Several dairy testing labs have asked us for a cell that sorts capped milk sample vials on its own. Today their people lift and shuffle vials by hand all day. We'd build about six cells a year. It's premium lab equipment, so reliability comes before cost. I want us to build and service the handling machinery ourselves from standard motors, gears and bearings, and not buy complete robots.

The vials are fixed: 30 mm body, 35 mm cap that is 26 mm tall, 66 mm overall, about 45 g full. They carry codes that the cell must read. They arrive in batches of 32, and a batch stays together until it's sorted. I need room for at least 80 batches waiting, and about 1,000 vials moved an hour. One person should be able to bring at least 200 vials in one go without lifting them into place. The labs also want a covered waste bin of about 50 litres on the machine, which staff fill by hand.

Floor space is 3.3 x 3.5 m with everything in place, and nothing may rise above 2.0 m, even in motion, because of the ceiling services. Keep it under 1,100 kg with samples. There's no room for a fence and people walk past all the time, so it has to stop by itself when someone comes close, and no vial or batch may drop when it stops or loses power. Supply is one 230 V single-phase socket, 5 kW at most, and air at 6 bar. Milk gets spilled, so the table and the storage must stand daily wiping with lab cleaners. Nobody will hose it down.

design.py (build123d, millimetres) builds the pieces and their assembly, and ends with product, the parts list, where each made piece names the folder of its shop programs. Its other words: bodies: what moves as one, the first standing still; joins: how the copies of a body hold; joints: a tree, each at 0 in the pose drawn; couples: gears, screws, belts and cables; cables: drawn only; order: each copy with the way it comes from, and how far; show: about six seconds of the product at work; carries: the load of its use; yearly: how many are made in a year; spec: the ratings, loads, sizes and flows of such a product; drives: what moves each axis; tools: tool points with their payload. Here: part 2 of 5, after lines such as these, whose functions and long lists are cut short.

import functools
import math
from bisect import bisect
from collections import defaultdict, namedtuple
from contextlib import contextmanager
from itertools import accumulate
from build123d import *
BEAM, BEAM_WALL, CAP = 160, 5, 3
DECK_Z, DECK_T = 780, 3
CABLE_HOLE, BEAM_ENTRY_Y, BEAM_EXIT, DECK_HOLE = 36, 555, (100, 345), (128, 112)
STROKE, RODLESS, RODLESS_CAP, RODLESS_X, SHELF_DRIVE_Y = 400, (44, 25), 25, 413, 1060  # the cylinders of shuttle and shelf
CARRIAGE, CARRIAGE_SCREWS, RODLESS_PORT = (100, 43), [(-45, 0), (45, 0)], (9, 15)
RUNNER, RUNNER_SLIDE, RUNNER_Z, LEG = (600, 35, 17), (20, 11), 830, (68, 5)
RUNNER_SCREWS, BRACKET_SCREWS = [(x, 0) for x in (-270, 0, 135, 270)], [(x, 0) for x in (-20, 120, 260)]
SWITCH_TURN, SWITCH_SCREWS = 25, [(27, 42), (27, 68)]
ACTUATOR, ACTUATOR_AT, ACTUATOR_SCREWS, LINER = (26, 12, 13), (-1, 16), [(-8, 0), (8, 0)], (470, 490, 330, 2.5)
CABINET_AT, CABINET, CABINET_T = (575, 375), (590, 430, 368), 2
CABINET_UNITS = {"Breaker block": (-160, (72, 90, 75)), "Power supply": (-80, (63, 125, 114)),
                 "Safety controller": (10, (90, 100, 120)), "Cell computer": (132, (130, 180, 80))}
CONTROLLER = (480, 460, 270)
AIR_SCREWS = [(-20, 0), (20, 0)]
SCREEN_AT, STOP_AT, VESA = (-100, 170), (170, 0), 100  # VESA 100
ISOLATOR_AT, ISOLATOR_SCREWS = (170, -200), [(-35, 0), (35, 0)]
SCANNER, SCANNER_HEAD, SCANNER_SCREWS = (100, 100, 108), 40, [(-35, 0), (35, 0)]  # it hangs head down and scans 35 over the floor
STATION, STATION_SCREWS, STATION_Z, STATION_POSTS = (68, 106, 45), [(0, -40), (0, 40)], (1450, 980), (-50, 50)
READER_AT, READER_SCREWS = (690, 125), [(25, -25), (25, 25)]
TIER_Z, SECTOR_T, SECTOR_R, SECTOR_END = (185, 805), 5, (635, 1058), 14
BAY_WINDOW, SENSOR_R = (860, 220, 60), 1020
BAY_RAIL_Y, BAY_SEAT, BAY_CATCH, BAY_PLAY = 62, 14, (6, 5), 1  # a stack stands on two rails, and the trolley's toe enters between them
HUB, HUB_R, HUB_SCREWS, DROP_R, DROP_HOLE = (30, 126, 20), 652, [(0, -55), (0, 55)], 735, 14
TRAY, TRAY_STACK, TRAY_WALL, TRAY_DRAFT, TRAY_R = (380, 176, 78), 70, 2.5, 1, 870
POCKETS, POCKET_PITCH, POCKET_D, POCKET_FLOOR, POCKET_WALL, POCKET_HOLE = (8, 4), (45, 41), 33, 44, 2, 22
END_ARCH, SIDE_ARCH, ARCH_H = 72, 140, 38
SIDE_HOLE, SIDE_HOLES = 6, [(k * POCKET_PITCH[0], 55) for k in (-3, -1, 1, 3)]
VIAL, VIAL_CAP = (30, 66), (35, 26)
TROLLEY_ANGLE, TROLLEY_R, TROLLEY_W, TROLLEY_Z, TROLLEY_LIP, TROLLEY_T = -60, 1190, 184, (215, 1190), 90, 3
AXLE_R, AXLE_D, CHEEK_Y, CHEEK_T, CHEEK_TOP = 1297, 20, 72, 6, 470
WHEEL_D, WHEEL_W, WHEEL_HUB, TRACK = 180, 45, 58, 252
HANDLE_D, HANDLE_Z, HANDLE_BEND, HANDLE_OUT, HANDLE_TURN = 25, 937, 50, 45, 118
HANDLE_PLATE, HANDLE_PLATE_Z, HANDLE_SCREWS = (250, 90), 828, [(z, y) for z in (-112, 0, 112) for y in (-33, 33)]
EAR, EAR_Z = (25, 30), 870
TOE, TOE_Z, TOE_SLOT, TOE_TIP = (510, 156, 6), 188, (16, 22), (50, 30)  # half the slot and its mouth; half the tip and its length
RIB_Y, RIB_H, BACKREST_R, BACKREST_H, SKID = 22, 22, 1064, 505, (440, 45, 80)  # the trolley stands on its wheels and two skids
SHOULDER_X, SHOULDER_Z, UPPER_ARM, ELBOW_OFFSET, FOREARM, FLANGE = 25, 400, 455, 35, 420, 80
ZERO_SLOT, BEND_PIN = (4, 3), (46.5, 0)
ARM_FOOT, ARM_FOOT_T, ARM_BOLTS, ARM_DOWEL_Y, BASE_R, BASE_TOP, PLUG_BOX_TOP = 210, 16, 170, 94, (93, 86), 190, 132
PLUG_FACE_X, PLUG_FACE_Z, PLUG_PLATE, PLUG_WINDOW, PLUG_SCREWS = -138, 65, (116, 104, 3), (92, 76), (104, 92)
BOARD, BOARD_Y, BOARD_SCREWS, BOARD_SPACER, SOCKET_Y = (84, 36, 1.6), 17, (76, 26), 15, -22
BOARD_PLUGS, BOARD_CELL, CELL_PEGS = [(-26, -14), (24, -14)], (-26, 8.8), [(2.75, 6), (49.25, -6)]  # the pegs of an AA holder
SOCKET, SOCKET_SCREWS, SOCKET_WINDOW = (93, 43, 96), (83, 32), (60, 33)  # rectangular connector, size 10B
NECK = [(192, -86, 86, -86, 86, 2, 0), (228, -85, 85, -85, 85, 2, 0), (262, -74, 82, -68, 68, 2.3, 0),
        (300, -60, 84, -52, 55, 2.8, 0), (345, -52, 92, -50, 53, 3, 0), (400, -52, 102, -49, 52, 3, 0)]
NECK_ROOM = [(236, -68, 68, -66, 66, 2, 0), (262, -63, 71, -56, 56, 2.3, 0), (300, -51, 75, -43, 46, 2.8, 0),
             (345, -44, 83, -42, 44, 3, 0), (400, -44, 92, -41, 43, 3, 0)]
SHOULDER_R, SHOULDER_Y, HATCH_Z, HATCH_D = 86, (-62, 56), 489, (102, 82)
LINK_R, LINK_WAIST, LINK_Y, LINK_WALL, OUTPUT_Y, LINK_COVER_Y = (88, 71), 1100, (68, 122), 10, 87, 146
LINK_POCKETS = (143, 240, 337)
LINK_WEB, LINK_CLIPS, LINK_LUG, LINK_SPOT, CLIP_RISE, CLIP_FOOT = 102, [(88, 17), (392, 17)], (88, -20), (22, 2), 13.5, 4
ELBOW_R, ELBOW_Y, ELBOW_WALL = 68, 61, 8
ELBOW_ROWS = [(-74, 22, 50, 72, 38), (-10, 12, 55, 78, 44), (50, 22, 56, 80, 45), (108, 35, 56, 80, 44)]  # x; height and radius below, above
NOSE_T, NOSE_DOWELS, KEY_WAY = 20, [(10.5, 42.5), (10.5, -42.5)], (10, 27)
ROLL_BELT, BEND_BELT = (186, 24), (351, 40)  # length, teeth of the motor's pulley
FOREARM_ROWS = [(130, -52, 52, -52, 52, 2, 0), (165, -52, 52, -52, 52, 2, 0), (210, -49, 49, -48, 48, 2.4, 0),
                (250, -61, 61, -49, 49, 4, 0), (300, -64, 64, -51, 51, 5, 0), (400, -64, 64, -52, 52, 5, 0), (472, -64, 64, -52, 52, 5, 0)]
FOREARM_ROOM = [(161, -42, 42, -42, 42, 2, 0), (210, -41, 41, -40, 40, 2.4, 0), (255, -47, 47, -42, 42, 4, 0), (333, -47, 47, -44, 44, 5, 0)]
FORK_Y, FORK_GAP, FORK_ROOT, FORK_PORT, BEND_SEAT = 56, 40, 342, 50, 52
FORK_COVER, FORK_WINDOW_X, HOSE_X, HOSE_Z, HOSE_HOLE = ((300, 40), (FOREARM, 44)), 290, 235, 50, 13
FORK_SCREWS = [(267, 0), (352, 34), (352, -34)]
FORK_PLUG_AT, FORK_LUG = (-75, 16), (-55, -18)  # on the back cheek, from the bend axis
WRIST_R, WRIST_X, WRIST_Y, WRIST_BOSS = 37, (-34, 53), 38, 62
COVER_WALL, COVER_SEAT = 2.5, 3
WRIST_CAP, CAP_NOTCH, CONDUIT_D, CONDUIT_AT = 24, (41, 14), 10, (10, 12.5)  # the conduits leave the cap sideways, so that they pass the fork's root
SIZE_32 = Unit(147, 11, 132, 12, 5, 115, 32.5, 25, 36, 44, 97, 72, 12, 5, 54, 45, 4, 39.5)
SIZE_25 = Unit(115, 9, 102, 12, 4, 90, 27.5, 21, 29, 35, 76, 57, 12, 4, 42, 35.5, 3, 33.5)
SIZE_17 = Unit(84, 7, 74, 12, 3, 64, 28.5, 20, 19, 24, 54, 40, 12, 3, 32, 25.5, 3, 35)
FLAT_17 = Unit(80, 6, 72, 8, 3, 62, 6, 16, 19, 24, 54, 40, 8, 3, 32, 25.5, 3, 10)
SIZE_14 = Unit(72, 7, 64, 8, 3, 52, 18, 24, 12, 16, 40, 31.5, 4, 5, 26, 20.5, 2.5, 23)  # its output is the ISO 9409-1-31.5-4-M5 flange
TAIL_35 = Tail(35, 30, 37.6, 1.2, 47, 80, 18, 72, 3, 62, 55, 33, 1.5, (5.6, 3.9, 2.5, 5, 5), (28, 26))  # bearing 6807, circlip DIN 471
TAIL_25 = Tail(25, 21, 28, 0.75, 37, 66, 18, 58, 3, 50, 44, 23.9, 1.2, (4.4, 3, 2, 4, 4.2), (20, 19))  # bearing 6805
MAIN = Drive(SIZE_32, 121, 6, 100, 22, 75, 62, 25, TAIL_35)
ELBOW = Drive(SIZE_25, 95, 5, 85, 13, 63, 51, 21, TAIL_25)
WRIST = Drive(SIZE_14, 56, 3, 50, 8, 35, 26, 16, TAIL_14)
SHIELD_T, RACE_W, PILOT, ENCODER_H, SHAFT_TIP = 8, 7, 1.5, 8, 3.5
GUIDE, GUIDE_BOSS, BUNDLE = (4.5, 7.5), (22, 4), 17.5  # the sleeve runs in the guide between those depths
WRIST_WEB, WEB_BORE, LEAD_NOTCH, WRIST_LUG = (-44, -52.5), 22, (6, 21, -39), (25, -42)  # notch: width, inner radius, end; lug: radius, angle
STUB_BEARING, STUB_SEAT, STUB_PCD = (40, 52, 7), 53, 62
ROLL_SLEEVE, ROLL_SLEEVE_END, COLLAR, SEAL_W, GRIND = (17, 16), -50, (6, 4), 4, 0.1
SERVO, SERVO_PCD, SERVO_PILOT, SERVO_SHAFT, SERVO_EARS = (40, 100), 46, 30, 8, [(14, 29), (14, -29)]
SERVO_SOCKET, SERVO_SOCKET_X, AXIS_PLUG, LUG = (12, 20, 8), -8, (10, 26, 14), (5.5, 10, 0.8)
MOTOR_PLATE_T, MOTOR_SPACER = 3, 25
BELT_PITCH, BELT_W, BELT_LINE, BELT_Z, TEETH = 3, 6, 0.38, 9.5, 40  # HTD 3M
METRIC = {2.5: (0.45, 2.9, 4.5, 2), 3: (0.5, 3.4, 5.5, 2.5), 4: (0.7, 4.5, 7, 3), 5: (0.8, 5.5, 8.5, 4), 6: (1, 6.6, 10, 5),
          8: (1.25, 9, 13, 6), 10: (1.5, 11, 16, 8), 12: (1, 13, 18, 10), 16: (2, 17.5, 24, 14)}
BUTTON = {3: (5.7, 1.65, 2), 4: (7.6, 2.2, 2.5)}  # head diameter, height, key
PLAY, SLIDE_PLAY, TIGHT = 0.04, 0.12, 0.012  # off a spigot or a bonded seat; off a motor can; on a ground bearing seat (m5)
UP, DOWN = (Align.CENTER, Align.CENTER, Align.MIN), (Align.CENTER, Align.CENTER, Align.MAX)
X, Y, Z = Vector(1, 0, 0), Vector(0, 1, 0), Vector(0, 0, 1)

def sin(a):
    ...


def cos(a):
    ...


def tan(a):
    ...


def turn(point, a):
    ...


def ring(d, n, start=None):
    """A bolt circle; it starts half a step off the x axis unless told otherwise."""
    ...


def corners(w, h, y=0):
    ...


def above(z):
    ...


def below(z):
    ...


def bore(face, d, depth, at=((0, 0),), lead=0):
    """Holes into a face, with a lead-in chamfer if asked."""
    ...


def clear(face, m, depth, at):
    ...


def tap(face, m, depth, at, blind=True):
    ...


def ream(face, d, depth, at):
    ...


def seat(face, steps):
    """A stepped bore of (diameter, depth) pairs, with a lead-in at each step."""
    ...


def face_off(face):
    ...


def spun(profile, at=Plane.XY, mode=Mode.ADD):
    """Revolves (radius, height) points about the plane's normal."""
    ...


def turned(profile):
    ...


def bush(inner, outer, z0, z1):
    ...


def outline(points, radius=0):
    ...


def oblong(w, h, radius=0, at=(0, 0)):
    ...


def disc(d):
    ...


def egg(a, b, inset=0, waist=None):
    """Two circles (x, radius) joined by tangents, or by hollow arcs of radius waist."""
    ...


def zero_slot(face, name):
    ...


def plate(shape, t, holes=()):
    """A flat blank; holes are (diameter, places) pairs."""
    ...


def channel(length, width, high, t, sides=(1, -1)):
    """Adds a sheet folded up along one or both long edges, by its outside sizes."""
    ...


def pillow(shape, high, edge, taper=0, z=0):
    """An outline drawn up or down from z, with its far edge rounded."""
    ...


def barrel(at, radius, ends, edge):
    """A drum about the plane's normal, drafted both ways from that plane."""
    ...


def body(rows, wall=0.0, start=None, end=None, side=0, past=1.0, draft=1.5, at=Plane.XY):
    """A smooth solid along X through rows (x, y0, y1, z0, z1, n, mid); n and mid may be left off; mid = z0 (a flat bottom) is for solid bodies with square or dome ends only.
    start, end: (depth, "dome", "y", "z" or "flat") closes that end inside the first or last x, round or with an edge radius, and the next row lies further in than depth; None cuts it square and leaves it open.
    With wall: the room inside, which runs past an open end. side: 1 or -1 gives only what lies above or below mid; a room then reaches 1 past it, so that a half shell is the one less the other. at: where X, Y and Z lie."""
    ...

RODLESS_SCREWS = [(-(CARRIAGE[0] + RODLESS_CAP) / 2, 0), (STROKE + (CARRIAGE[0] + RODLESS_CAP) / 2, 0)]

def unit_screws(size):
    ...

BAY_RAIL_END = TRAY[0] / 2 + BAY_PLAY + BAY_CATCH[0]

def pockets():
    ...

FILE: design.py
def tray_hull(inset=0):
    """The tray's stepped outside, or the room within it; the next tray stands on the step."""
    with BuildPart(mode=Mode.PRIVATE) as hull:
        extrude(oblong(TRAY[0] - 2 * inset, TRAY[1] - 2 * inset, 10 - inset), TRAY_STACK - inset, taper=TRAY_DRAFT)
        step = inset + TRAY_WALL + 0.7
        extrude(above(TRAY_STACK - inset) * oblong(TRAY[0] - 2 * step, TRAY[1] - 2 * step, 10 - step), TRAY[2] - TRAY_STACK, taper=TRAY_DRAFT)
    return hull.part


def tray_side(s):
    return Plane((0, s * TRAY[1] / 2, 0), X * -s, Y * s)


def pocket_form(r):
    deep = TRAY[2] - POCKET_FLOOR
    return turned([(0, 0), (r - deep * tan(TRAY_DRAFT), 0), (r, deep), (0, deep)])


def tray_outside(form):
    pin = form(POCKET_D / 2)
    with BuildPart(mode=Mode.PRIVATE) as outside:
        add(tray_hull())
        with Locations(above(POCKET_FLOOR)), pockets():
            add(pin, mode=Mode.SUBTRACT)
    return outside.part


def tray_shell(form):
    cup, outside = form(POCKET_D / 2 + POCKET_WALL), tray_outside(form)
    arch = lambda w, x: outline([(x - w / 2 - 3, -15), (x + w / 2 + 3, -15), (x + w / 2 - 8, ARCH_H), (x - w / 2 + 8, ARCH_H)], 10)
    with BuildPart() as room:
        add(tray_hull(TRAY_WALL))
        with Locations(above(POCKET_FLOOR - POCKET_WALL)), pockets():
            add(cup, mode=Mode.SUBTRACT)
    with BuildPart() as tray:
        add(outside)
        add(room.part, mode=Mode.SUBTRACT)
        with Locations(above(POCKET_FLOOR)), pockets():
            Cylinder(POCKET_HOLE / 2, POCKET_WALL, align=DOWN, mode=Mode.SUBTRACT)
        extrude(Plane.YZ * arch(END_ARCH, 0), TRAY[0], both=True, mode=Mode.SUBTRACT)
        for s in (1, -1):
            extrude(Plane.XZ * arch(SIDE_ARCH, s * (SIDE_ARCH / 2 + 6)), TRAY[1], both=True, mode=Mode.SUBTRACT)
            bore(tray_side(s), SIDE_HOLE, 2 * TRAY_WALL, SIDE_HOLES)
    return tray.part


def make_tray():
    return tray_shell(pocket_form)


def make_vials():  # a tray's 32 capped vials are listed as one lot
    r, top, cap = VIAL[0] / 2, VIAL[1], VIAL_CAP[0] / 2
    vial = turned([(0, 0), (r, 0), (r, top - VIAL_CAP[1]), (cap, top - VIAL_CAP[1]), (cap, top), (0, top)])
    with BuildPart() as lot:
        with pockets():
            add(vial)
    return lot.part


# ======== Trolley
AXLE_LENGTH = TRACK + WHEEL_HUB + 1
HANDLE_RETURN = (HANDLE_OUT + HANDLE_BEND * sin(HANDLE_TURN) - HANDLE_D / 2 * sin(HANDLE_TURN)) / -cos(HANDLE_TURN)


def make_trolley_back():
    high = TROLLEY_Z[1] - TROLLEY_Z[0]
    with BuildPart() as back:
        channel(high, TROLLEY_W, TROLLEY_LIP, TROLLEY_T)
        extrude(oblong(88, 84, 18, (high / 2 - 133, 0)), TROLLEY_T, dir=Z, mode=Mode.SUBTRACT)  # hand hole
        extrude(oblong(34, 14, 3, (high / 2 - 350, 68)), TROLLEY_T, dir=Z, mode=Mode.SUBTRACT)  # slot beside the handle
        clear(above(TROLLEY_T), 4, TROLLEY_T, [(HANDLE_PLATE_Z - sum(TROLLEY_Z) / 2 + z, y) for z, y in HANDLE_SCREWS])
    return back.part


def make_handle_plate():  # it stiffens the back behind the handle
    return plate(oblong(*HANDLE_PLATE, 6), SECTOR_T, [(4, HANDLE_SCREWS)])


def make_trolley_ear():
    return plate(oblong(*EAR, 2), TROLLEY_T)


def make_trolley_cheek():
    """It runs on under the tier as a skid, whose foot stands ahead of the load."""
    reach, (long, z0, z1) = AXLE_R - TROLLEY_R, SKID
    shape = outline([(-long, 0), (25 - long, 0), (45 - long, z0), (reach - 25, z0), (reach + 25, 55), (reach + 25, 120), (30, CHEEK_TOP), (0, CHEEK_TOP),
                     (0, z1), (-long, z1)], 6)
    return plate(shape, CHEEK_T, [(AXLE_D + 0.2, [(reach, WHEEL_D / 2)])])


def make_trolley_apron():
    half = [(SKID[1], CHEEK_Y), (SKID[2] + 10, CHEEK_Y), (SKID[2] + 10, CHEEK_Y + CHEEK_T), (TROLLEY_Z[0], CHEEK_Y + CHEEK_T)]
    return plate(outline([(z, -y) for z, y in half] + half[::-1]), TROLLEY_T, [(116, [(120, 0)])])


def make_trolley_toe():
    """A fork that passes 5 under a stack on the rails and docks on their ends; tipped back by 3 degrees, it lifts the stack over their catches."""
    heel, dock, run = TROLLEY_R - TROLLEY_T, TRAY_R + BAY_RAIL_END, BAY_RAIL_Y - 2
    tip, (nose, taper) = heel - TOE[0], TOE_TIP
    half = [(heel, TOE[1] / 2), (dock, TOE[1] / 2), (dock, run), (tip + taper, run), (tip, nose), (tip, TOE_SLOT[1]), (tip + taper, TOE_SLOT[0]),
            (SENSOR_R + TOE_SLOT[0], TOE_SLOT[0])]
    return plate(outline([(r - heel, y) for r, y in half] + [(r - heel, -y) for r, y in half[::-1]], 2), TOE[2])


def make_toe_gusset():  # a rib that passes the trays' end arches, and the rest that the stack leans on
    rest = TROLLEY_R - TROLLEY_T - BACKREST_R
    with BuildPart() as gusset:
        extrude(outline([(0, 0), (TOE[0] - TOE_TIP[1], 0), (TOE[0] - TOE_TIP[1], 4), (TOE[0] - 160, RIB_H), (rest, RIB_H), (rest, BACKREST_H + TRAY_STACK),
                         (0, BACKREST_H)], 1.5), TROLLEY_T, dir=Z)
        with BuildSketch(), Locations((rest / 2, BACKREST_H / 2 + 20)), GridLocations(1, 145, 1, 3):
            RectangleRounded(rest - 40, 125, 15)
        extrude(amount=TROLLEY_T, mode=Mode.SUBTRACT)
    return gusset.part


def make_handle():
    with BuildPart() as bow:
        with BuildLine() as path:
            out = Line((0, 0), (HANDLE_OUT, 0))
            bend = JernArc(out @ 1, out % 1, HANDLE_BEND, HANDLE_TURN)
            Line(bend @ 1, bend @ 1 + (bend % 1) * HANDLE_RETURN)
        with BuildSketch(Plane.YZ):
            Circle(HANDLE_D / 2)
            Circle(HANDLE_D / 2 - 2, mode=Mode.SUBTRACT)
        sweep(path=path.wire())
    return bow.part


def make_axle():
    with BuildPart() as axle:
        Cylinder(AXLE_D / 2, AXLE_LENGTH)
        for end in (above(AXLE_LENGTH / 2), below(-AXLE_LENGTH / 2)):
            tap(end, 8, 18, [(0, 0)])
    return axle.part


def make_axle_spacer():
    return bush(21, 25, 0, (TRACK - WHEEL_HUB - 1) / 2 - CHEEK_Y - CHEEK_T)


def make_axle_washer():
    return plate(disc(36), TROLLEY_T, [(9, [(0, 0)])])


def make_wheel_centre():
    rim, hub, w = WHEEL_D / 2 - 19, WHEEL_HUB / 2, WHEEL_W / 2
    half = [(AXLE_D / 2 + 0.15, hub), (21, hub), (22, 3), (rim - 6, 3), (rim - 5, w), (rim, w)]
    with BuildPart() as centre:
        spun(half + [(r, -z) for r, z in half[::-1]])
        with PolarLocations((rim + 17) / 2, 8):
            Box(rim - 23, 4, WHEEL_W - 10)
    return centre.part


def make_tyre():
    with BuildPart() as tyre:
        Cylinder(WHEEL_D / 2, WHEEL_W)
        fillet(tyre.edges().filter_by(GeomType.CIRCLE), 12)
        Hole(WHEEL_D / 2 - 19)
    return tyre.part


# ======== Bought units of the cell
def cabinet_unit(name):
    size = CABINET_UNITS[name][1]
    with BuildPart() as unit:
        add(pillow(oblong(*size[:2], 4), size[2], 2))
        Box(size[0] - 10, size[1] + 30, 3, align=UP)
        with Locations(above(size[2])), GridLocations(1, size[1] - 24, 1, 2):
            Box(size[0] - 14, 10, 8, align=UP)  # terminals
        clear(above(3), 4, 3, unit_screws(size))
    return unit.part


def make_breaker_block():
    return cabinet_unit("Breaker block")


def make_power_supply():
    return cabinet_unit("Power supply")


def make_safety_controller():
    return cabinet_unit("Safety controller")


def make_cell_computer():
    return cabinet_unit("Cell computer")


def make_arm_controller():
    with BuildPart() as case:
        add(pillow(oblong(*CONTROLLER[:2], 6), CONTROLLER[2], 4))
        with Locations(Plane((-CONTROLLER[0] / 2, 0, CONTROLLER[2] / 2), Y, -X)), GridLocations(30, 1, 10, 1):
            Box(10, 160, 6, mode=Mode.SUBTRACT)  # vents
    return case.part


def make_air_unit():
    with BuildPart() as unit:
        add(pillow(oblong(110, 44, 5), 56, 4))
        for x, bowl in ((-26, 60), (28, 100)):
            upright = Plane((x, 0, 30), X, Y)
            spun([(0, -bowl - 12), (5, -bowl - 12), (5, -bowl), (16, -bowl), (21, 12 - bowl), (21, 30), (16, 34), (16, 56), (0, 56)], upright)
        with Locations((-26, 0, 56)):
            Cylinder(20, 18, align=UP)  # gauge
        extrude(oblong(12, 36, 2, (-59, 0)), 62, dir=Z)  # shut-off valve
        extrude(above(62) * oblong(8, 44, 3, (-59, 8)), 6, dir=Z)
        bore(below(0), 4, 8, AIR_SCREWS)
    return unit.part


def make_valve_box():
    with BuildPart() as case:
        add(pillow(oblong(120, 240, 6, (0, -50)), 45, 4))
        bore(below(0), 4, 8, AIR_SCREWS)
    return case.part


def make_valve_island():
    with BuildPart() as island:
        Box(140, 90, 18, align=UP)
        with Locations(above(18)), GridLocations(21, 1, 6, 1):
            Box(18, 80, 16, align=UP)
        bore(below(0), 4, 8, AIR_SCREWS)
    return island.part


def make_screen():
    with BuildPart() as screen:
        add(pillow(oblong(270, 360, 8), 35, 3))
        extrude(above(35) * oblong(230, 320), -2, mode=Mode.SUBTRACT)
        bore(below(0), 4, 8, corners(VESA, VESA))
    return screen.part


def make_stop_button():
    return turned([(0, -45), (11, -45), (11, 0), (15, 0), (15, 14), (20, 16), (20, 26), (12, 31), (0, 32)])


def make_stop_station():
    with BuildPart() as case:
        add(pillow(oblong(*STATION[:2], 6), STATION[2], 3))
        spun([(0, 0), (15, 0), (15, 14), (20, 16), (20, 26), (12, 31), (0, 31)], Plane((0, 22, STATION[2])))
        spun([(0, 0), (14, 0), (14, 10), (0, 10)], Plane((0, -26, STATION[2])))  # reset
        bore(below(0), 4, 8, STATION_SCREWS)
    return case.part


def make_station_bracket():
    return plate(oblong(STATION[0] + 10, STATION[1], 2), DECK_T, [(4.5, STATION_SCREWS)])


def make_rodless_cylinder():
    wide, high = RODLESS
    with BuildPart() as cylinder:
        with Locations(*RODLESS_SCREWS):
            Box(RODLESS_CAP, wide, high, align=UP)
        extrude(above(6) * oblong(STROKE + CARRIAGE[0], wide - 14, at=(STROKE / 2, 0)), high - 6, dir=Z)
        clear(above(high), 6, high, RODLESS_SCREWS)
        bore(above(high), 11, 10, RODLESS_SCREWS)
    return cylinder.part


def make_rodless_carriage():
    wide, high = RODLESS
    with BuildPart() as carriage:
        extrude(above(2) * oblong(CARRIAGE[0], wide), CARRIAGE[1] - 2, dir=Z)
        extrude(above(5.95) * oblong(CARRIAGE[0], wide - 13.9), high - 5.9, dir=Z, mode=Mode.SUBTRACT)
        bore(above(CARRIAGE[1]), 5, 10, CARRIAGE_SCREWS)
    return carriage.part


def make_shelf_runner():
    with BuildPart() as rail:
        Box(*RUNNER[:2], RUNNER[2] - 1, align=UP)
        for wide, high in ((RUNNER_SLIDE[0], RUNNER[2]), (RUNNER_SLIDE[0] + 6, 6)):
            extrude(above(RUNNER[2] - RUNNER_SLIDE[1] - 0.05) * oblong(RUNNER[0], wide + 0.1), high + 0.1, dir=Z, mode=Mode.SUBTRACT)
        bore(below(0), 5, RUNNER[2], RUNNER_SCREWS)
    return rail.part


def make_shelf_slide():
    with BuildPart() as slide:
        for wide, high in (RUNNER_SLIDE, (RUNNER_SLIDE[0] + 6, 6)):
            extrude(above(RUNNER[2] - RUNNER_SLIDE[1]) * oblong(RUNNER[0], wide), high, dir=Z)
        bore(above(RUNNER[2]), 5, 9, BRACKET_SCREWS)
    return slide.part


def make_isolator():
    with BuildPart() as switch:
        add(pillow(oblong(100, 80, 6), 65, 4))
        with Locations(above(65)):
            Cylinder(28, 8, align=UP)
            Box(54, 12, 24, align=UP)  # handle
        bore(below(0), 4, 8, ISOLATOR_SCREWS)
    return switch.part


def make_mains_plug():  # IEC 60309
    return turned([(0, 0), (14, 0), (24, 40), (32, 50), (32, 110), (28.5, 110), (28.5, 155), (0, 155)])


def make_earth_stud():
    return turned([(0, 0), (6, 0), (6, 9), (3, 9), (3, 16), (0, 16)])


def make_scanner():
    with BuildPart() as scanner:
        add(pillow(oblong(*SCANNER[:2], 12), SCANNER[2] - SCANNER_HEAD, 3))
        spun([(0, SCANNER[2] - SCANNER_HEAD), (36, SCANNER[2] - SCANNER_HEAD), (43, SCANNER[2] - 6), (43, SCANNER[2]), (0, SCANNER[2])])
        bore(below(0), 5, 9, SCANNER_SCREWS)
    return scanner.part


def make_scanner_bracket():
    return plate(oblong(SCANNER[0] + 20, SCANNER[1], 3), SECTOR_T, [(5.5, SCANNER_SCREWS)])


def make_reading_station():
    with BuildPart() as station:
        extrude(oblong(170, 76, 4, (40, 0)), 5, dir=Z)
        extrude(oblong(56, 70, 4, (-14, 0)), 180, dir=Z)
        extrude(oblong(80, 24, 3, (80, 20)), 120, dir=Z)
        with Locations(Plane((80, 8, 66), X, -Y)), GridLocations(36, 22, 2, 5):
            Cylinder(7, 40, align=UP)  # sensor plugs
        clear(above(5), 5, 5, READER_SCREWS)
    return station.part


def make_lid_switch():
    with BuildPart() as switch:
        add(pillow(oblong(70, 50, 4, (5, 55)), 30, 3))
        bore(below(0), 4, 8, [(x, -y) for x, y in SWITCH_SCREWS])
    return switch.part


def make_lid_actuator():
    return plate(oblong(*ACTUATOR[:2], 2), ACTUATOR[2], [(4.5, ACTUATOR_SCREWS)])


def make_sensor_hub():
    with BuildPart() as hub:
        add(pillow(oblong(*HUB[:2], 4), HUB[2], 2))
        clear(above(HUB[2]), 4, HUB[2], HUB_SCREWS)
    return hub.part


def make_bay_sensor():  # flush under the tier, where the gripper passes
    return turned([(0, -SECTOR_T), (6, -SECTOR_T), (6, 0), (9, 0), (9, 4), (6, 4), (6, 30), (0, 30)])


def grommet(hole, wall, way_through):
    r, lip = hole / 2, 1.2
    return turned([(way_through / 2, -2), (r + lip, -2), (r + lip, 0), (r, 0), (r, wall), (r + 3, wall), (r + 3, wall + 2), (way_through / 2, wall + 2)])


def make_beam_grommet():
    return grommet(CABLE_HOLE, BEAM_WALL, 29)


def make_deck_grommet():
    return grommet(CABLE_HOLE, DECK_T, 29)


def make_cabinet_grommet():
    return grommet(CABLE_HOLE, CABINET_T, 29)


def make_sensor_grommet():
    return grommet(DROP_HOLE, SECTOR_T, 6)


def make_wrist_grommet():
    return grommet(HOSE_HOLE, COVER_WALL, CONDUIT_D)


def make_conduit_gland():
    return turned([(3.5, -10), (HOSE_HOLE / 2, -10), (HOSE_HOLE / 2, 0), (9, 0), (9, 8), (7.5, 12), (CONDUIT_D / 2, 12), (CONDUIT_D / 2, 2), (3.5, 2)])


def screw(m, length):
    """ISO 4762."""
    _, _, head, key = METRIC[m]
    with BuildPart() as piece:
        spun([(0, -length), (0.38 * m, -length), (m / 2, 0.12 * m - length), (m / 2, 0), (head / 2, 0), (head / 2, m), (0, m)])
        with BuildSketch(above(m)):
            RegularPolygon(key / 2, 6, major_radius=False)
        extrude(amount=-0.55 * m, mode=Mode.SUBTRACT)
    return piece.part


def button_screw(m, length):
    """ISO 7380."""
    head, high, key = BUTTON[m]
    with BuildPart() as piece:
        spun([(0, -length), (0.38 * m, -length), (m / 2, 0.12 * m - length), (m / 2, 0), (head / 2, 0), (head / 2, high), (0, high)])
        fillet(piece.edges().group_by(Axis.Z)[-1], 0.85 * high)
        with BuildSketch(above(high)):
            RegularPolygon(key / 2, 6, major_radius=False)
        extrude(amount=-0.35 * m, mode=Mode.SUBTRACT)
    return piece.part


def dowel(d, length):
    """ISO 2338."""
    return turned([(0, 0), (d / 2 - 0.4, 0), (d / 2, 0.8), (d / 2, length - 0.8), (d / 2 - 0.4, length), (0, length)])


def make_base_dowel():
    return dowel(8, 20)


def make_flange_dowel():
    return dowel(5, 12)


# ======== Arm: machined faces, each with its stepped bore
SHOULDER = Plane((SHOULDER_X, 0, SHOULDER_Z), X, -Y)
OUTBOARD = Plane((0, 0, 0), X, -Y)  # toward the upper arm
ACROSS = Plane((0, 0, 0), X, Y)
BEND = Plane((FOREARM, 0, 0), X, Y)
NOSE_X = ELBOW_ROWS[-1][0]
PLUG_FACE = Plane((PLUG_FACE_X, 0, PLUG_FACE_Z), -Y, -X)


def reverse(plane, offset):
    """The face that looks the other way, offset along the plane's normal."""
    return Plane(plane.offset(offset).origin, plane.x_dir, -plane.z_dir)


def hub_bore(unit, depth, passage, through):
    """Room for a reducer's flange and seal, a pilot for its output, and the way for the harness."""
    return [(unit.od + 2 * SEAL_W, depth - 3), (unit.outd, depth), (passage, through)]


BASE_SEATS = {"top": (above(BASE_TOP), [(MAIN.can, 12)])}
TURRET_SEATS = {"foot": (below(NECK[0][0]), hub_bore(SIZE_32, 29, 56, 46)),
                "drive": (SHOULDER.offset(SHOULDER_Y[1]), [(MAIN.can, 15)]),
                "back": (reverse(SHOULDER, SHOULDER_Y[0]), [(140, 14)]),
                "hatch": (above(HATCH_Z), [(HATCH_D[1], 52)])}
LINK_SEATS = {"shoulder": (below(SHOULDER_Y[1] + 2), hub_bore(SIZE_32, OUTPUT_Y - SHOULDER_Y[1] - 2, 56, 46)),
              "elbow": (Plane((UPPER_ARM, 0, ELBOW_Y + 2), X, -Z), hub_bore(SIZE_25, OUTPUT_Y - ELBOW_Y - 2, 44, 40))}
ELBOW_SEATS = {"drive": (OUTBOARD.offset(ELBOW_Y), [(ELBOW.can, 14)]), "back": (reverse(OUTBOARD, -ELBOW_Y), [(104, 14)])}
FOREARM_SEATS = {"root": (Plane((FOREARM_ROWS[0][0], 0, 0), Z, -X), hub_bore(SIZE_17, 18, 30, 33)),
                 "drive": (BEND.offset(FORK_Y), [(FLAT_17.od + 1, FORK_Y - BEND_SEAT + FLAT_17.ft), (FLAT_17.body, 18)]),
                 "back": (reverse(BEND, -FORK_Y), [(STUB_SEAT, 18)])}
WRIST_SEATS = {"nose": (Plane((WRIST_X[1], 0, 0), -Y, X), [(WRIST.can, WRIST_X[1] - WRIST_X[0])]),
               "drive": (ACROSS.offset(WRIST_Y), [(FLAT_17.outd, 2)]),
               "back": (reverse(ACROSS, -WRIST_Y), [(STUB_BEARING[1] + PLAY, STUB_BEARING[2]), (47, 2 * WRIST_Y - 7)])}
ELBOW_FRONT, ELBOW_REAR = Plane((NOSE_X, 0, 0), Z, X), Plane((ELBOW_ROWS[0][0], 0, 0), Z, -X)
WRIST_REAR, LINK_FLOOR = Plane((WRIST_X[0], 0, 0), Y, -X), above(LINK_WEB - LINK_SPOT[1])
CAP_WALL = Plane((0, -CAP_NOTCH[1], CONDUIT_AT[1]), X, -Y)
CAP_HOLES = [(s * CONDUIT_AT[0], 0) for s in (1, -1)]
HUB_WALL = {SIZE_32: 13, SIZE_25: 10, SIZE_17: 11, FLAT_17: 5}  # under the output screws
TURRET_COVER_SCREWS, HATCH_SCREWS, ELBOW_COVER_SCREWS, WRIST_CAP_SCREWS = ring(152, 4), ring(91, 3), ring(117, 4), ring(64, 3, 90)
LINK_SCREWS = [turn((LINK_R[0] - 12, 0), a) for a in (135, -135)] + [(x, s * y) for x, y in ((95, 58.5), (289, 46)) for s in (1, -1)] + [
    (UPPER_ARM + x, y) for x, y in (turn((LINK_R[1] - 12, 0), a) for a in (50, -50))]


def pitch_radius(teeth):
    return teeth * BELT_PITCH / (2 * math.pi)


def centres(belt):
    """The distance between the two pulleys under that belt."""
    small, large = pitch_radius(belt[1]), pitch_radius(TEETH)
    free = belt[0] - math.pi * (small + large)
    return (free + math.sqrt(free * free - 8 * (large - small) ** 2)) / 4


def key_ways():
    """Where a long key passes the elbow's rear rim, to the screws that tighten the roll belt."""
    return [(ELBOW_OFFSET + centres(ROLL_BELT) - SERVO_EARS[0][0], s * KEY_WAY[1]) for s in (1, -1)]


def elbow_section(row, inset=0):
    return egg(row[1:3], row[3:5], inset)


def rim_screws(row, inset=7):
    _, z0, r0, z1, r1 = row
    return [(z + (r - inset) * cos(a), s * (r - inset) * sin(a)) for z, r, a in ((z0, r0, 150), (z0, r0, 90), (z1, r1, 40)) for s in (1, -1)]


def link_outline(inset=0):
    return egg((0, LINK_R[0]), (UPPER_ARM, LINK_R[1]), inset, LINK_WAIST)


def spot_diameter(unit):
    return unit.opcd + METRIC[unit.om][2] + 2.5


def output_holes(face, steps, unit):
    """Screw holes through a hub, and the seat for the heads behind it."""
    floor = face.offset(-steps[1][1])
    clear(floor, unit.om, HUB_WALL[unit] + 1, ring(unit.opcd, unit.on))
    bore(floor.offset(-HUB_WALL[unit]), spot_diameter(unit), 6)


# ======== Arm: castings. stock is what the pattern has more on machined faces
def base_skin(stock=0):
    with BuildPart(mode=Mode.PRIVATE) as skin:
        add(pillow(oblong(ARM_FOOT, ARM_FOOT, 18), ARM_FOOT_T + stock, 3, 2, -stock))
        spun([(0, 10), (BASE_R[0] + 5, 10), (BASE_R[0] + 5, ARM_FOOT_T - 1), (BASE_R[0], ARM_FOOT_T + 5), (BASE_R[1], BASE_TOP + stock), (0, BASE_TOP + stock)])
        add(pillow(oblong(100, 140, 10, (PLUG_FACE_X + 44.5, 0)), PLUG_BOX_TOP + stock, 8, 2, -stock))
    return skin.part


def base_room():
    with BuildPart(mode=Mode.PRIVATE) as room:
        with Locations((-89, 0, PLUG_FACE_Z)):
            Box(77, 118, 116)
        fillet(room.edges(), 6)
        spun([(0, -1), (BASE_R[0] - 10, -1), (BASE_R[1] - 10, BASE_TOP - 14), (BASE_R[1] - 14, BASE_TOP - 10), (0, BASE_TOP - 10)])
    return room.part


def make_base():
    with BuildPart() as base:
        add(base_skin())
        add(base_room(), mode=Mode.SUBTRACT)
        face_off(PLUG_FACE)
        extrude(PLUG_FACE * oblong(*PLUG_WINDOW, 9), -14, mode=Mode.SUBTRACT)
        tap(PLUG_FACE, 4, 6, corners(*PLUG_SCREWS))
        seat(*BASE_SEATS["top"])
        tap(above(BASE_TOP), 5, 14, ring(SIZE_32.pcd, SIZE_32.n), blind=False)
        clear(above(ARM_FOOT_T), 10, ARM_FOOT_T, corners(ARM_BOLTS, ARM_BOLTS))
        ream(below(0), 8, 10.5, ring(2 * ARM_DOWEL_Y, 2))
        zero_slot(above(BASE_TOP), "waist")
    return base.part


def stretched(rows, stock):
    return [(rows[0][0] - stock, *rows[0][1:]), *rows[1:]]


@functools.cache
def turret_skin():
    with BuildPart(mode=Mode.PRIVATE) as skin:
        add(body(stretched(NECK, 6), at=Plane((0, 0, 0), Z, Y)))
        add(barrel(SHOULDER, SHOULDER_R, (SHOULDER_Y[0] - 3, SHOULDER_Y[1] + 3), 2))
        with Locations(above(SHOULDER_Z + 20)):
            Cylinder(HATCH_D[0] / 2, HATCH_Z - SHOULDER_Z - 15, align=UP)
    return skin.part


def turret_room():
    with BuildPart(mode=Mode.PRIVATE) as room:
        add(body(NECK_ROOM, at=Plane((0, 0, 0), Z, Y)))
        add(barrel(SHOULDER, SHOULDER_R - 9, (SHOULDER_Y[0] + 12, SHOULDER_Y[1] - 12), 4))
    return room.part


def make_turret():
    with BuildPart() as turret:
        add(turret_skin())
        add(turret_room(), mode=Mode.SUBTRACT)
        for name, (face, steps) in TURRET_SEATS.items():
            bore(face.offset(8), 2 * SHOULDER_R + 4, 8)
            seat(face, steps)
        output_holes(*TURRET_SEATS["foot"], SIZE_32)
        tap(TURRET_SEATS["drive"][0], 5, 13, ring(SIZE_32.pcd, SIZE_32.n), blind=False)
        tap(TURRET_SEATS["back"][0], 3, 6, TURRET_COVER_SCREWS)
        tap(TURRET_SEATS["hatch"][0], 3, 6, HATCH_SCREWS)
        zero_slot(TURRET_SEATS["foot"][0], "waist")
        zero_slot(TURRET_SEATS["drive"][0], "turret")
    return turret.part


def drafted(inset, z0, z1, edge):
    """The upper arm's outline drawn from z0 to z1 with its draft, the far edge rounded."""
    with BuildPart(mode=Mode.PRIVATE) as lump:
        loft([above(z) * link_outline(inset + (z - LINK_Y[1]) * math.copysign(tan(2), z1 - z0)) for z in (z0, z1)], ruled=True)
        fillet(lump.edges().group_by(Axis.Z)[-1 if z1 > z0 else 0], edge)
    return lump.part


def upper_arm_room():
    with BuildPart(mode=Mode.PRIVATE) as room:
        add(drafted(LINK_WALL, LINK_Y[1] + 5, LINK_WEB, 4))
        with Locations(above(LINK_WEB - 1)), Locations(*LINK_SCREWS):
            Cone(9, 8, 28, align=UP, mode=Mode.SUBTRACT)
        for x in LINK_POCKETS:  # ribs stand between them
            add(pillow(oblong(86, 70, 12, (x, 0)), LINK_Y[0] + LINK_WALL - LINK_WEB - 1, 5, 3, LINK_WEB + 1))
    return room.part


def upper_arm_skin(stock=0):
    with BuildPart(mode=Mode.PRIVATE) as arm:
        add(drafted(0, LINK_Y[1] + stock, LINK_Y[0], 14))
        for (face, steps), r in zip(LINK_SEATS.values(), LINK_R):
            spun([(0, stock), (r - 4.5, stock), (r - 3.5, -30), (0, -30)], face)
    return arm.part


def make_upper_arm():
    with BuildPart() as arm:
        add(upper_arm_skin())
        add(upper_arm_room(), mode=Mode.SUBTRACT)
        for (face, steps), unit in zip(LINK_SEATS.values(), (SIZE_32, SIZE_25)):
            seat(face, steps)
            output_holes(face, steps, unit)
        for name, (face, _) in LINK_SEATS.items():
            zero_slot(face, name)
        tap(above(LINK_Y[1]), 4, 10, LINK_SCREWS)
        bore(above(LINK_WEB), *LINK_SPOT, [*LINK_CLIPS, LINK_LUG])
        tap(LINK_FLOOR, 4, 10, LINK_CLIPS)
        tap(LINK_FLOOR, 3, 6, [LINK_LUG])
    return arm.part


def upper_arm_cover_room():
    with BuildPart(mode=Mode.PRIVATE) as room:
        add(drafted(5, LINK_Y[1] - 5, LINK_COVER_Y - 5, 13))
        with Locations(above(LINK_Y[1] - 6)), Locations(*LINK_SCREWS):
            Cone(8, 9, 28, align=UP, mode=Mode.SUBTRACT)
    return room.part


def upper_arm_cover_skin(stock=0):
    return drafted(0, LINK_Y[1] - stock, LINK_COVER_Y, 18)


def make_upper_arm_cover():
    high = LINK_COVER_Y - LINK_Y[1]
    with BuildPart() as cover:
        add(upper_arm_cover_skin())
        add(upper_arm_cover_room(), mode=Mode.SUBTRACT)
        clear(above(LINK_COVER_Y), 4, high, LINK_SCREWS)
        bore(above(LINK_COVER_Y), 8, high - 12, LINK_SCREWS)
    return cover.part


def elbow_loft(inset, back, front):
    rows = [(ELBOW_ROWS[0][0] - back, *ELBOW_ROWS[0][1:]), *ELBOW_ROWS[1:-1], (NOSE_X + front, *ELBOW_ROWS[-1][1:])]
    loft([Plane((row[0], 0, 0), Z, X) * elbow_section(row, inset) for row in rows])


@functools.cache
def elbow_skin():
    with BuildPart(mode=Mode.PRIVATE) as skin:
        elbow_loft(0, 0, 0)
        add(barrel(ACROSS, ELBOW_R, (-ELBOW_Y - 3, ELBOW_Y + 3), 2))
    return skin.part

def elbow_room(past=1):
    with BuildPart(mode=Mode.PRIVATE) as room:
        elbow_loft(ELBOW_WALL, -12, -12)
        add(barrel(ACROSS, ELBOW_R - ELBOW_WALL, (11 - ELBOW_Y, ELBOW_Y - 11), 3))
        for face, row in ((ELBOW_REAR, ELBOW_ROWS[0]), (ELBOW_FRONT, ELBOW_ROWS[-1])):
            extrude(face.offset(-13) * elbow_section(row, 13), 13 + past, dir=face.z_dir)
    return room.part


def make_elbow_housing():
    with BuildPart() as housing:
        add(elbow_skin())
        add(elbow_room(), mode=Mode.SUBTRACT)
        for face, steps in ELBOW_SEATS.values():
            face_off(face)
            seat(face, steps)
        tap(ELBOW_SEATS["drive"][0], 4, 12, ring(SIZE_25.pcd, SIZE_25.n), blind=False)
        tap(ELBOW_SEATS["back"][0], 3, 6, ELBOW_COVER_SCREWS)
        tap(ELBOW_FRONT, 4, 8, rim_screws(ELBOW_ROWS[-1]))
        tap(ELBOW_REAR, 3, 6, rim_screws(ELBOW_ROWS[0]))
        ream(ELBOW_FRONT, 5, 6.5, NOSE_DOWELS)
        bore(ELBOW_REAR, KEY_WAY[0], 14, key_ways())
        zero_slot(ELBOW_SEATS["drive"][0], "housing")
    return housing.part


def make_nose_plate():
    front, motor = Plane((ELBOW_OFFSET, 0, NOSE_T), X, Z), ELBOW_OFFSET + centres(ROLL_BELT)
    with BuildPart() as nose:
        extrude(elbow_section(ELBOW_ROWS[-1]), NOSE_T, dir=Z)
        seat(front, [(SIZE_17.body, NOSE_T)])
        tap(front, 3, 6, ring(SIZE_17.pcd, SIZE_17.n))
        clear(above(NOSE_T), 4, NOSE_T, rim_screws(ELBOW_ROWS[-1]))
        bore(above(NOSE_T), 8, 6, rim_screws(ELBOW_ROWS[-1]))
        tap(below(0), 4, 8, [(motor - x, y) for x, y in SERVO_EARS])
        ream(below(0), 5, 6.5, NOSE_DOWELS)
        zero_slot(front, "roll")
    return nose.part


@functools.cache
def forearm_skin():
    with BuildPart(mode=Mode.PRIVATE) as skin:
        add(body(stretched(FOREARM_ROWS, 5), end=(52, "y")))
        gap = oblong(200, 2 * FORK_GAP, 8, (FORK_ROOT + 100, 0))
        for s in (1, -1):
            extrude(gap, s * 60, taper=-1.5, mode=Mode.SUBTRACT)
    return skin.part


def forearm_room(past=6):
    with BuildPart(mode=Mode.PRIVATE) as room:
        add(body(FOREARM_ROOM))
        extrude(Plane.YZ.offset(FORK_ROOT - 15) * disc(FORK_PORT), 15 + past, dir=X)
    return room.part


def fork_window(side):
    """The way in for the bend servo, or out for the wrist's cable."""
    return oblong(SERVO[0] + 7, SERVO[0] + 4, 6, (-centres(BEND_BELT), 0)) if side == "drive" else oblong(32, 44, 6, (FORK_WINDOW_X - FOREARM, 0))


def make_forearm():
    drive, back, motor = FOREARM_SEATS["drive"][0], FOREARM_SEATS["back"][0], -centres(BEND_BELT)
    with BuildPart() as forearm:
        add(forearm_skin())
        add(forearm_room(), mode=Mode.SUBTRACT)
        for face, steps in FOREARM_SEATS.values():
            face_off(face)
            seat(face, steps)
        output_holes(*FOREARM_SEATS["root"], SIZE_17)
        tap(BEND.offset(BEND_SEAT - FLAT_17.ft), 3, 7, ring(FLAT_17.pcd, FLAT_17.n), blind=False)
        extrude(drive * fork_window("drive"), -14, mode=Mode.SUBTRACT)
        tap(drive, 4, 13, [(motor + x, y) for x, y in SERVO_EARS], blind=False)
        extrude(back * fork_window("back"), -14, mode=Mode.SUBTRACT)
        tap(back, 3, 7, [*ring(STUB_PCD, 4), FORK_PLUG_AT, FORK_LUG])
        bore(back, 5, FORK_Y, [BEND_PIN])
        zero_slot(FOREARM_SEATS["root"][0], "roll")
        for face in (drive, back):
            tap(face, 3, 6, [(x - FOREARM, y) for x, y in FORK_SCREWS])
        bore(above(60), HOSE_HOLE, 120, [(HOSE_X, 0)])  # the tool's hoses leave above and below
    return forearm.part


def wrist_skin():
    with BuildPart(mode=Mode.PRIVATE) as skin:
        extrude(Plane.YZ.offset(WRIST_X[0] - 4) * disc(2 * WRIST_R), WRIST_X[1] - WRIST_X[0] + 8, dir=X)
        add(barrel(ACROSS, WRIST_BOSS / 2 + 1, (-WRIST_Y - 2.5, WRIST_Y + 2.5), 2))
    return skin.part


def make_wrist():
    with BuildPart() as wrist:
        add(wrist_skin())
        face_off(WRIST_REAR)
        for face, steps in WRIST_SEATS.values():
            face_off(face)
            seat(face, steps)
        clear(WRIST_SEATS["drive"][0], 3, 8, ring(FLAT_17.opcd, FLAT_17.on))
        tap(WRIST_SEATS["nose"][0], 3, 7, ring(SIZE_14.pcd, SIZE_14.n))
        tap(WRIST_REAR, 3, 6, WRIST_CAP_SCREWS)
        ream(WRIST_SEATS["back"][0], 5, 5.5, [BEND_PIN])
    return wrist.part


# ======== Arm: covers
def cover(shape, high, edge, screws):
    """A crowned shell with a sunk well for each M3 screw; shape gives its outline at an inset."""
    with BuildPart(mode=Mode.PRIVATE) as room:
        add(pillow(shape(COVER_WALL), high - COVER_WALL, edge - COVER_WALL))
        with Locations(*screws):
            Cylinder(5.2, high, align=UP, mode=Mode.SUBTRACT)
    with BuildPart(mode=Mode.PRIVATE) as shell:
        add(pillow(shape(0), high, edge))
        add(room.part, mode=Mode.SUBTRACT)
        clear(above(high), 3, high, screws)
        bore(above(high), 6.5, high - COVER_SEAT, screws)
    return shell.part


def make_turret_cover():
    return cover(lambda inset: disc(2 * (SHOULDER_R - 2 - inset)), 36, 26, TURRET_COVER_SCREWS)


def make_hatch_cover():
    return cover(lambda inset: disc(HATCH_D[0] - 2 * inset), 7, 4, HATCH_SCREWS)


def make_elbow_cover():
    return cover(lambda inset: disc(2 * (ELBOW_R - 2 - inset)), 22, 16, ELBOW_COVER_SCREWS)


def make_rear_cover():
    return cover(lambda inset: elbow_section(ELBOW_ROWS[0], inset), 26, 22, rim_screws(ELBOW_ROWS[0]))


def make_fork_cover():
    return cover(lambda inset: egg(*FORK_COVER, inset), 21, 14, FORK_SCREWS)


def make_wrist_cap():
    notch = lambda more: oblong(CAP_NOTCH[0] + 2 * more, 2 * (WRIST_R + more), at=(0, -CAP_NOTCH[1] - WRIST_R))
    with BuildPart() as cap:
        add(pillow(disc(2 * WRIST_R - COVER_WALL), WRIST_CAP - COVER_WALL / 2, 11 - COVER_WALL / 2))
        extrude(notch(COVER_WALL), WRIST_CAP, dir=Z, mode=Mode.INTERSECT)
        add(cover(lambda inset: disc(2 * (WRIST_R - inset)), WRIST_CAP, 11, WRIST_CAP_SCREWS))
        extrude(above(COVER_WALL) * notch(0), WRIST_CAP, dir=Z, mode=Mode.SUBTRACT)
        bore(CAP_WALL, HOSE_HOLE, COVER_WALL, CAP_HOLES)
    return cap.part


def make_fork_plug():
    return turned([(0, 3), (FORK_PORT / 2 + 3, 3), (FORK_PORT / 2 + 3, 0), (FORK_PORT / 2, 0), (FORK_PORT / 2, -7),
                   (FORK_PORT / 2 - 1, -8), (FORK_PORT / 2 - 2.5, -8), (FORK_PORT / 2 - 2.5, 0.5), (0, 0.5)])


def make_plug_plate():
    holes = [(4.5, corners(*PLUG_SCREWS)), (3, corners(*BOARD_SCREWS, BOARD_Y)), (4, corners(*SOCKET_SCREWS, SOCKET_Y))]
    with BuildPart() as door:
        add(plate(oblong(*PLUG_PLATE[:2], 6), PLUG_PLATE[2], holes))
        extrude(oblong(*SOCKET_WINDOW, 2, (0, SOCKET_Y)), PLUG_PLATE[2], dir=Z, mode=Mode.SUBTRACT)
    return door.part


def make_base_socket():
    with BuildPart() as socket:
        extrude(oblong(*SOCKET[:2], 4), 5, dir=Z)
        extrude(oblong(SOCKET_WINDOW[0] - 2, SOCKET_WINDOW[1] - 2, 2), 16, dir=-Z)  # insert
        add(pillow(oblong(SOCKET[0] - 20, SOCKET[1], 5), SOCKET[2] - 20, 4))  # hood
        spun([(0, 0), (18, 0), (18, SOCKET[2] - 4), (15, SOCKET[2]), (0, SOCKET[2])])  # M32 gland
        clear(above(5), 4, 5, corners(*SOCKET_SCREWS))
    return socket.part


def make_feedback_board():
    return plate(oblong(*BOARD[:2]), BOARD[2], [(3.2, corners(*BOARD_SCREWS)), (2.6, [(BOARD_CELL[0] + x, BOARD_CELL[1] + y) for x, y in CELL_PEGS])])


def make_board_spacer():
    return bush(3.2, 6, 0, BOARD_SPACER)


# ======== Arm: bought drive parts; z = 0 is the reducer's seat, and its output looks up
def reducer_housing(u):
    top, r = u.outz - 4, u.body / 2
    with BuildPart() as case:
        spun([(u.ind / 2 + 0.5, -u.depth), (r - 0.8, -u.depth), (r - PLAY / 2, 0.8 - u.depth), (r - PLAY / 2, 0), (u.od / 2, 0), (u.od / 2, u.ft),
              (r - PLAY / 2, u.ft), (r - PLAY / 2, top - 0.8), (r - 0.8, top), (u.outd / 2 + 0.1, top), (u.outd / 2 + 0.1, 2),
              (u.shaft / 2 + 0.1, 2), (u.shaft / 2 + 0.1, 9.3 - u.inz), (u.ind / 2 + 0.5, 9.3 - u.inz)])
        clear(above(u.ft), u.m, u.ft, ring(u.pcd, u.n))
    return case.part


def reducer_output(u):
    r, recess = (u.outd - PLAY) / 2, u.shaft / 2 + 2
    with BuildPart() as output:
        spun([(u.shaft / 2 + 0.3, 2.2), (r, 2.2), (r, u.outz - 0.5), (r - 0.5, u.outz), (recess, u.outz), (recess, u.outz - 6), (u.shaft / 2 + 0.3, u.outz - 6)])
        bore(above(u.outz), u.om, 8, ring(u.opcd, u.on))
        if u is SIZE_14:
            bore(above(u.outz), 5, 7, [(u.opcd / 2, 0)])
    return output.part


def reducer_input(u):
    with BuildPart() as shaft:
        spun([(u.bore / 2, -u.inz), ((u.ind - PLAY) / 2, -u.inz), ((u.ind - PLAY) / 2, 9 - u.inz), (u.shaft / 2, 9 - u.inz),
              (u.shaft / 2, u.outz - 7), (u.bore / 2, u.outz - 7)])
        bore(below(-u.inz), u.im, 7, ring(u.ipcd, 6))
    return shaft.part


def make_main_reducer():
    return reducer_housing(SIZE_32)


def make_main_output():
    return reducer_output(SIZE_32)


def make_main_input():
    return reducer_input(SIZE_32)


def make_elbow_reducer():
    return reducer_housing(SIZE_25)


def make_elbow_output():
    return reducer_output(SIZE_25)


def make_elbow_input():
    return reducer_input(SIZE_25)


def make_roll_reducer():
    return reducer_housing(SIZE_17)


def make_roll_output():
    return reducer_output(SIZE_17)


def make_roll_input():
    return reducer_input(SIZE_17)


def make_bend_reducer():
    return reducer_housing(FLAT_17)


def make_bend_output():
    return reducer_output(FLAT_17)


def make_bend_input():
    return reducer_input(FLAT_17)


def make_flange_reducer():
    return reducer_housing(SIZE_14)


def make_flange_output():
    return reducer_output(SIZE_14)


def make_flange_input():
    return reducer_input(SIZE_14)


def hub_end(d):
    return -d.unit.inz - d.grip


def can_end(d):
    return WRIST_WEB[1] if d is WRIST else hub_end(d) - 8


def back_wall(d):
    """The outer face of the shield, or of the wrist can's web."""
    return can_end(d) - (0 if d is WRIST else SHIELD_T)


def brake_seat(d):
    return back_wall(d) + PILOT


def encoder_seat(d):
    return brake_seat(d) - d.tail.brake_h + PILOT


def guide_seat(d):
    return encoder_seat(d) - ENCODER_H


def shaft_end(d):
    return guide_seat(d) - SHAFT_TIP


def stator(d):
    z0, z1, tall = hub_end(d) + 2, hub_end(d) + 2 + d.stack, 4
    r0, r1, turns = d.gap / 2, (d.stator - PLAY) / 2, d.stator / 2 - 3.5
    return turned([(r0, z0), (r0 + 1.3, z0), (r0 + 1.3, z0 - tall), (turns, z0 - tall), (turns, z0), (r1, z0), (r1, z1),
                   (turns, z1), (turns, z1 + tall), (r0 + 1.3, z1 + tall), (r0 + 1.3, z1), (r0, z1)])


def rotor(d):
    return bush(d.hub, d.gap - 1.2, hub_end(d), hub_end(d) + d.stack + 4)


def brake(t):
    """Spring-applied: friction plate, room for the disc, then armature and coil; the recess in its back centres the encoder."""
    r, hole, room, recess = (t.brake - PLAY) / 2, t.d / 2 + 3.5, t.brake_pcd / 2 - 3.5, t.encoder / 2
    with BuildPart() as case:
        spun([(hole, 0), (r, 0), (r, -t.brake_h), (recess, -t.brake_h), (recess, PILOT - t.brake_h), (hole, PILOT - t.brake_h),
              (hole, -6.2), (room, -6.2), (room, -2.8), (hole, -2.8)])
        clear(above(0), t.m, t.brake_h, ring(t.brake_pcd, 3))
        bore(below(PILOT - t.brake_h), 2.5, 5, ring(t.encoder_pcd, 2))
    return case.part


def flat_side(t, more=0):
    """What lies beyond the flat of a shaft's tail."""
    return oblong(4, t.d / 2, at=(t.d / 2 - t.flat + more + 2, 0))


def keyed(t, profile, z0, z1):
    """A hub whose bore has a flat from z0 to z1."""
    with BuildPart() as hub:
        extrude(above(z0) * flat_side(t, PLAY / 2), z1 - z0, dir=Z)
        Cylinder(t.d / 2 + 1, -2 * z0, mode=Mode.INTERSECT)
        spun(profile)
    return hub.part


def brake_disc(t):  # the disc slides on its hub's splines; they are drawn as one
    r, nose, hub, end = t.brake_pcd / 2 - 4, t.d / 2 + 1.8, t.d / 2 + 3, PILOT - t.brake_h
    return keyed(t, [(t.d / 2, PILOT), (nose, PILOT), (nose, -1), (hub, -1), (hub, -3), (r, -3), (r, -6), (hub, -6), (hub, end), (t.d / 2, end)], end, -1)


def encoder(t):
    with BuildPart() as case:
        add(bush(t.d + 10, t.encoder - PLAY, -ENCODER_H, 0))
        clear(above(0), 2.5, ENCODER_H, ring(t.encoder_pcd, 2))
    return case.part


def encoder_rotor(t):
    r = t.d / 2
    return keyed(t, [(r, 0), (r + 3, 0), (r + 4.5, -1.5), (r + 4.5, -ENCODER_H), (r, -ENCODER_H)], -ENCODER_H, 0)


def circlip(t):
    """DIN 471, as it sits in its groove; the gap is at -y."""
    inner, (lug, back, eye, wide, gap) = t.groove / 2, t.clip_form
    across = (gap + wide) / 2
    with BuildPart() as clip:
        with BuildSketch() as shape:
            with Locations((0, 0.2 * back)):
                Circle(inner + 0.8 * back)
            with Locations((-across, -0.6 * inner), (across, -0.6 * inner)):
                Rectangle(wide, inner + lug, align=(Align.CENTER, Align.MAX))
            Circle(inner + lug, mode=Mode.INTERSECT)
            Circle(inner, mode=Mode.SUBTRACT)
            Rectangle(gap, inner + 2 * lug, align=(Align.CENTER, Align.MAX), mode=Mode.SUBTRACT)
            fillet(shape.vertices(), 0.15 * back)
            down = math.sqrt((inner + lug - eye) ** 2 - across ** 2)
            with Locations((-across, -down), (across, -down)):
                Circle(eye / 2, mode=Mode.SUBTRACT)
        extrude(amount=t.clip)
    return clip.part


def make_main_brake():
    return brake(MAIN.tail)


def make_main_brake_disc():
    return brake_disc(MAIN.tail)


def make_main_encoder():
    return encoder(MAIN.tail)


def make_main_encoder_rotor():
    return encoder_rotor(MAIN.tail)


def make_main_circlip():
    return circlip(MAIN.tail)


def make_elbow_brake():
    return brake(ELBOW.tail)


def make_elbow_brake_disc():
    return brake_disc(ELBOW.tail)


def make_elbow_encoder():
    return encoder(ELBOW.tail)


def make_elbow_encoder_rotor():
    return encoder_rotor(ELBOW.tail)


def make_elbow_circlip():
    return circlip(ELBOW.tail)


def make_wrist_brake():
    return brake(WRIST.tail)


def make_wrist_brake_disc():
    return brake_disc(WRIST.tail)


def make_wrist_encoder():
    return encoder(WRIST.tail)


def make_wrist_encoder_rotor():
    return encoder_rotor(WRIST.tail)


def make_wrist_circlip():
    return circlip(WRIST.tail)


def make_main_bearing_inner():
    return bush(TAIL_35.d, TAIL_35.d + 3.8, 0, RACE_W)


def make_main_bearing_outer():
    return bush(TAIL_35.d + 4.2, TAIL_35.race, 0, RACE_W)


def make_tail_bearing_inner():
    return bush(TAIL_25.d, TAIL_25.d + 3.8, 0, RACE_W)


def make_tail_bearing_outer():
    return bush(TAIL_25.d + 4.2, TAIL_25.race, 0, RACE_W)


def make_stub_bearing_inner():
    return bush(STUB_BEARING[0], 44.8, 0, STUB_BEARING[2])


def make_stub_bearing_outer():
    return bush(45, STUB_BEARING[1], 0, STUB_BEARING[2])


def lip_seal(u):
    r = u.od / 2
    return turned([(r + SEAL_W, 0), (r + SEAL_W, 4), (r + 2.5, 4), (r + 2.5, 1.5), (r + 0.5, 3.5), (r, 3), (r + 1.5, 0)])


def make_main_seal():
    return lip_seal(SIZE_32)


def make_elbow_seal():
    return lip_seal(SIZE_25)


def make_roll_seal():
    return lip_seal(SIZE_17)


def make_servo():
    with BuildPart() as case:
        extrude(oblong(SERVO[0], SERVO[0], 4), SERVO[1] - 20, dir=-Z)
        spun([(0, 2.5), (SERVO_PILOT / 2 - 0.1, 2.5), (SERVO_PILOT / 2 - 0.1, -1), (19, -1), (19, -SERVO[1]), (0, -SERVO[1])])
        with Locations((SERVO_SOCKET_X, 0, -SERVO[1])):
            Box(*SERVO_SOCKET, align=DOWN)  # keyed sockets for power and encoder
        bore(above(0), 3, 8, ring(SERVO_PCD, 4))
        bore(above(2.5), SERVO_SHAFT + 0.1, 30)
    return case.part


def make_servo_shaft():
    with BuildPart() as shaft:
        add(bush(0, SERVO_SHAFT - 0.02, -27.3, 16))
        with Locations((0, SERVO_SHAFT / 2, 4)):
            Box(SERVO_SHAFT, 1, 12, align=UP, mode=Mode.SUBTRACT)  # flat
    return shaft.part


def tip_radius(teeth):
    return pitch_radius(teeth) - BELT_LINE


def grooves(teeth):
    return ring(2 * tip_radius(teeth) - 0.4, teeth)


def pulley(teeth):
    r, z0, z1 = tip_radius(teeth), BELT_Z - BELT_W / 2 - 0.5, BELT_Z + BELT_W / 2 + 0.5
    with BuildPart() as wheel:
        spun([(SERVO_SHAFT / 2, z0 - 1), (r + 2.5, z0 - 1), (r + 2.5, z0), (r, z0), (r, z1), (r + 2.5, z1), (r + 2.5, z1 + 1), (SERVO_SHAFT / 2, z1 + 1)])
        bore(above(z1), 2, z1 - z0, grooves(teeth))
        bore(Plane((0, r, BELT_Z), X, Y), 3, r - 2)
    return wheel.part


def make_motor_pulley():
    return pulley(ROLL_BELT[1])


def make_bend_pulley():
    return pulley(BEND_BELT[1])


def make_set_screw():
    with BuildPart() as grub:
        spun([(0, 0), (1.5, 0), (1.5, -5.64), (1.15, -6), (0, -6)])
        with BuildSketch():
            RegularPolygon(0.75, 6, major_radius=False)
        extrude(amount=-1.6, mode=Mode.SUBTRACT)
    return grub.part


def belt(size):  # teeth left off
    ends = (0, tip_radius(size[1])), (centres(size), tip_radius(TEETH))
    with BuildPart() as band:
        extrude(egg(*ends, -1.2), BELT_W / 2, both=True)
        extrude(egg(*ends), BELT_W / 2, both=True, mode=Mode.SUBTRACT)
    return band.part


def make_roll_belt():
    return belt(ROLL_BELT)


def make_bend_belt():
    return belt(BEND_BELT)


def make_motor_spacer():
    return bush(4.3, 8, 0, MOTOR_SPACER)


def make_axis_plug():
    with BuildPart() as plug:
        add(pillow(oblong(*AXIS_PLUG[:2], 2), AXIS_PLUG[2], 1))
        clear(above(AXIS_PLUG[2]), 3, AXIS_PLUG[2], [(0, 0)])
    return plug.part


def make_earth_lug():
    eye, long, t = LUG
    with BuildPart() as lug:
        extrude(egg((0, eye / 2), (long - 3, 1.5)), t, dir=Z)
        extrude(oblong(5, 3, at=(long - 2.5, 0)), 3, dir=Z)  # crimp
        bore(above(t), 3.2, t)
    return lug.part


def make_harness_clip():
    eye = Plane((0, -LINK_CLIPS[0][1], CLIP_RISE), Y, X)
    with BuildPart() as clip:
        Cylinder(6, CLIP_FOOT, align=UP)
        extrude(above(CLIP_FOOT) * oblong(10, -eye.origin.Y, at=(0, eye.origin.Y / 2)), 1.5, dir=-Z)
        spun([(BUNDLE / 2, -6), (BUNDLE / 2 + 2, -6), (BUNDLE / 2 + 2, 6), (BUNDLE / 2, 6)], eye)
        clear(above(CLIP_FOOT), 4, CLIP_FOOT, [(0, 0)])
    return clip.part


def make_harness_grommet():
    r, deep = GUIDE_BOSS[0] / 2, GUIDE_BOSS[1] - 0.5
    return turned([(BUNDLE / 2, -deep), (r, -deep), (r, 0), (r + 2, 0), (r + 2, 2), (BUNDLE / 2 + 1.5, 2), (BUNDLE / 2, 0)])


# ======== Arm: turned drive parts
def brake_recess(d, z):
    r = d.tail.brake / 2
    return [(r + 0.3, z), (r, z + 0.3), (r, z + PILOT)]
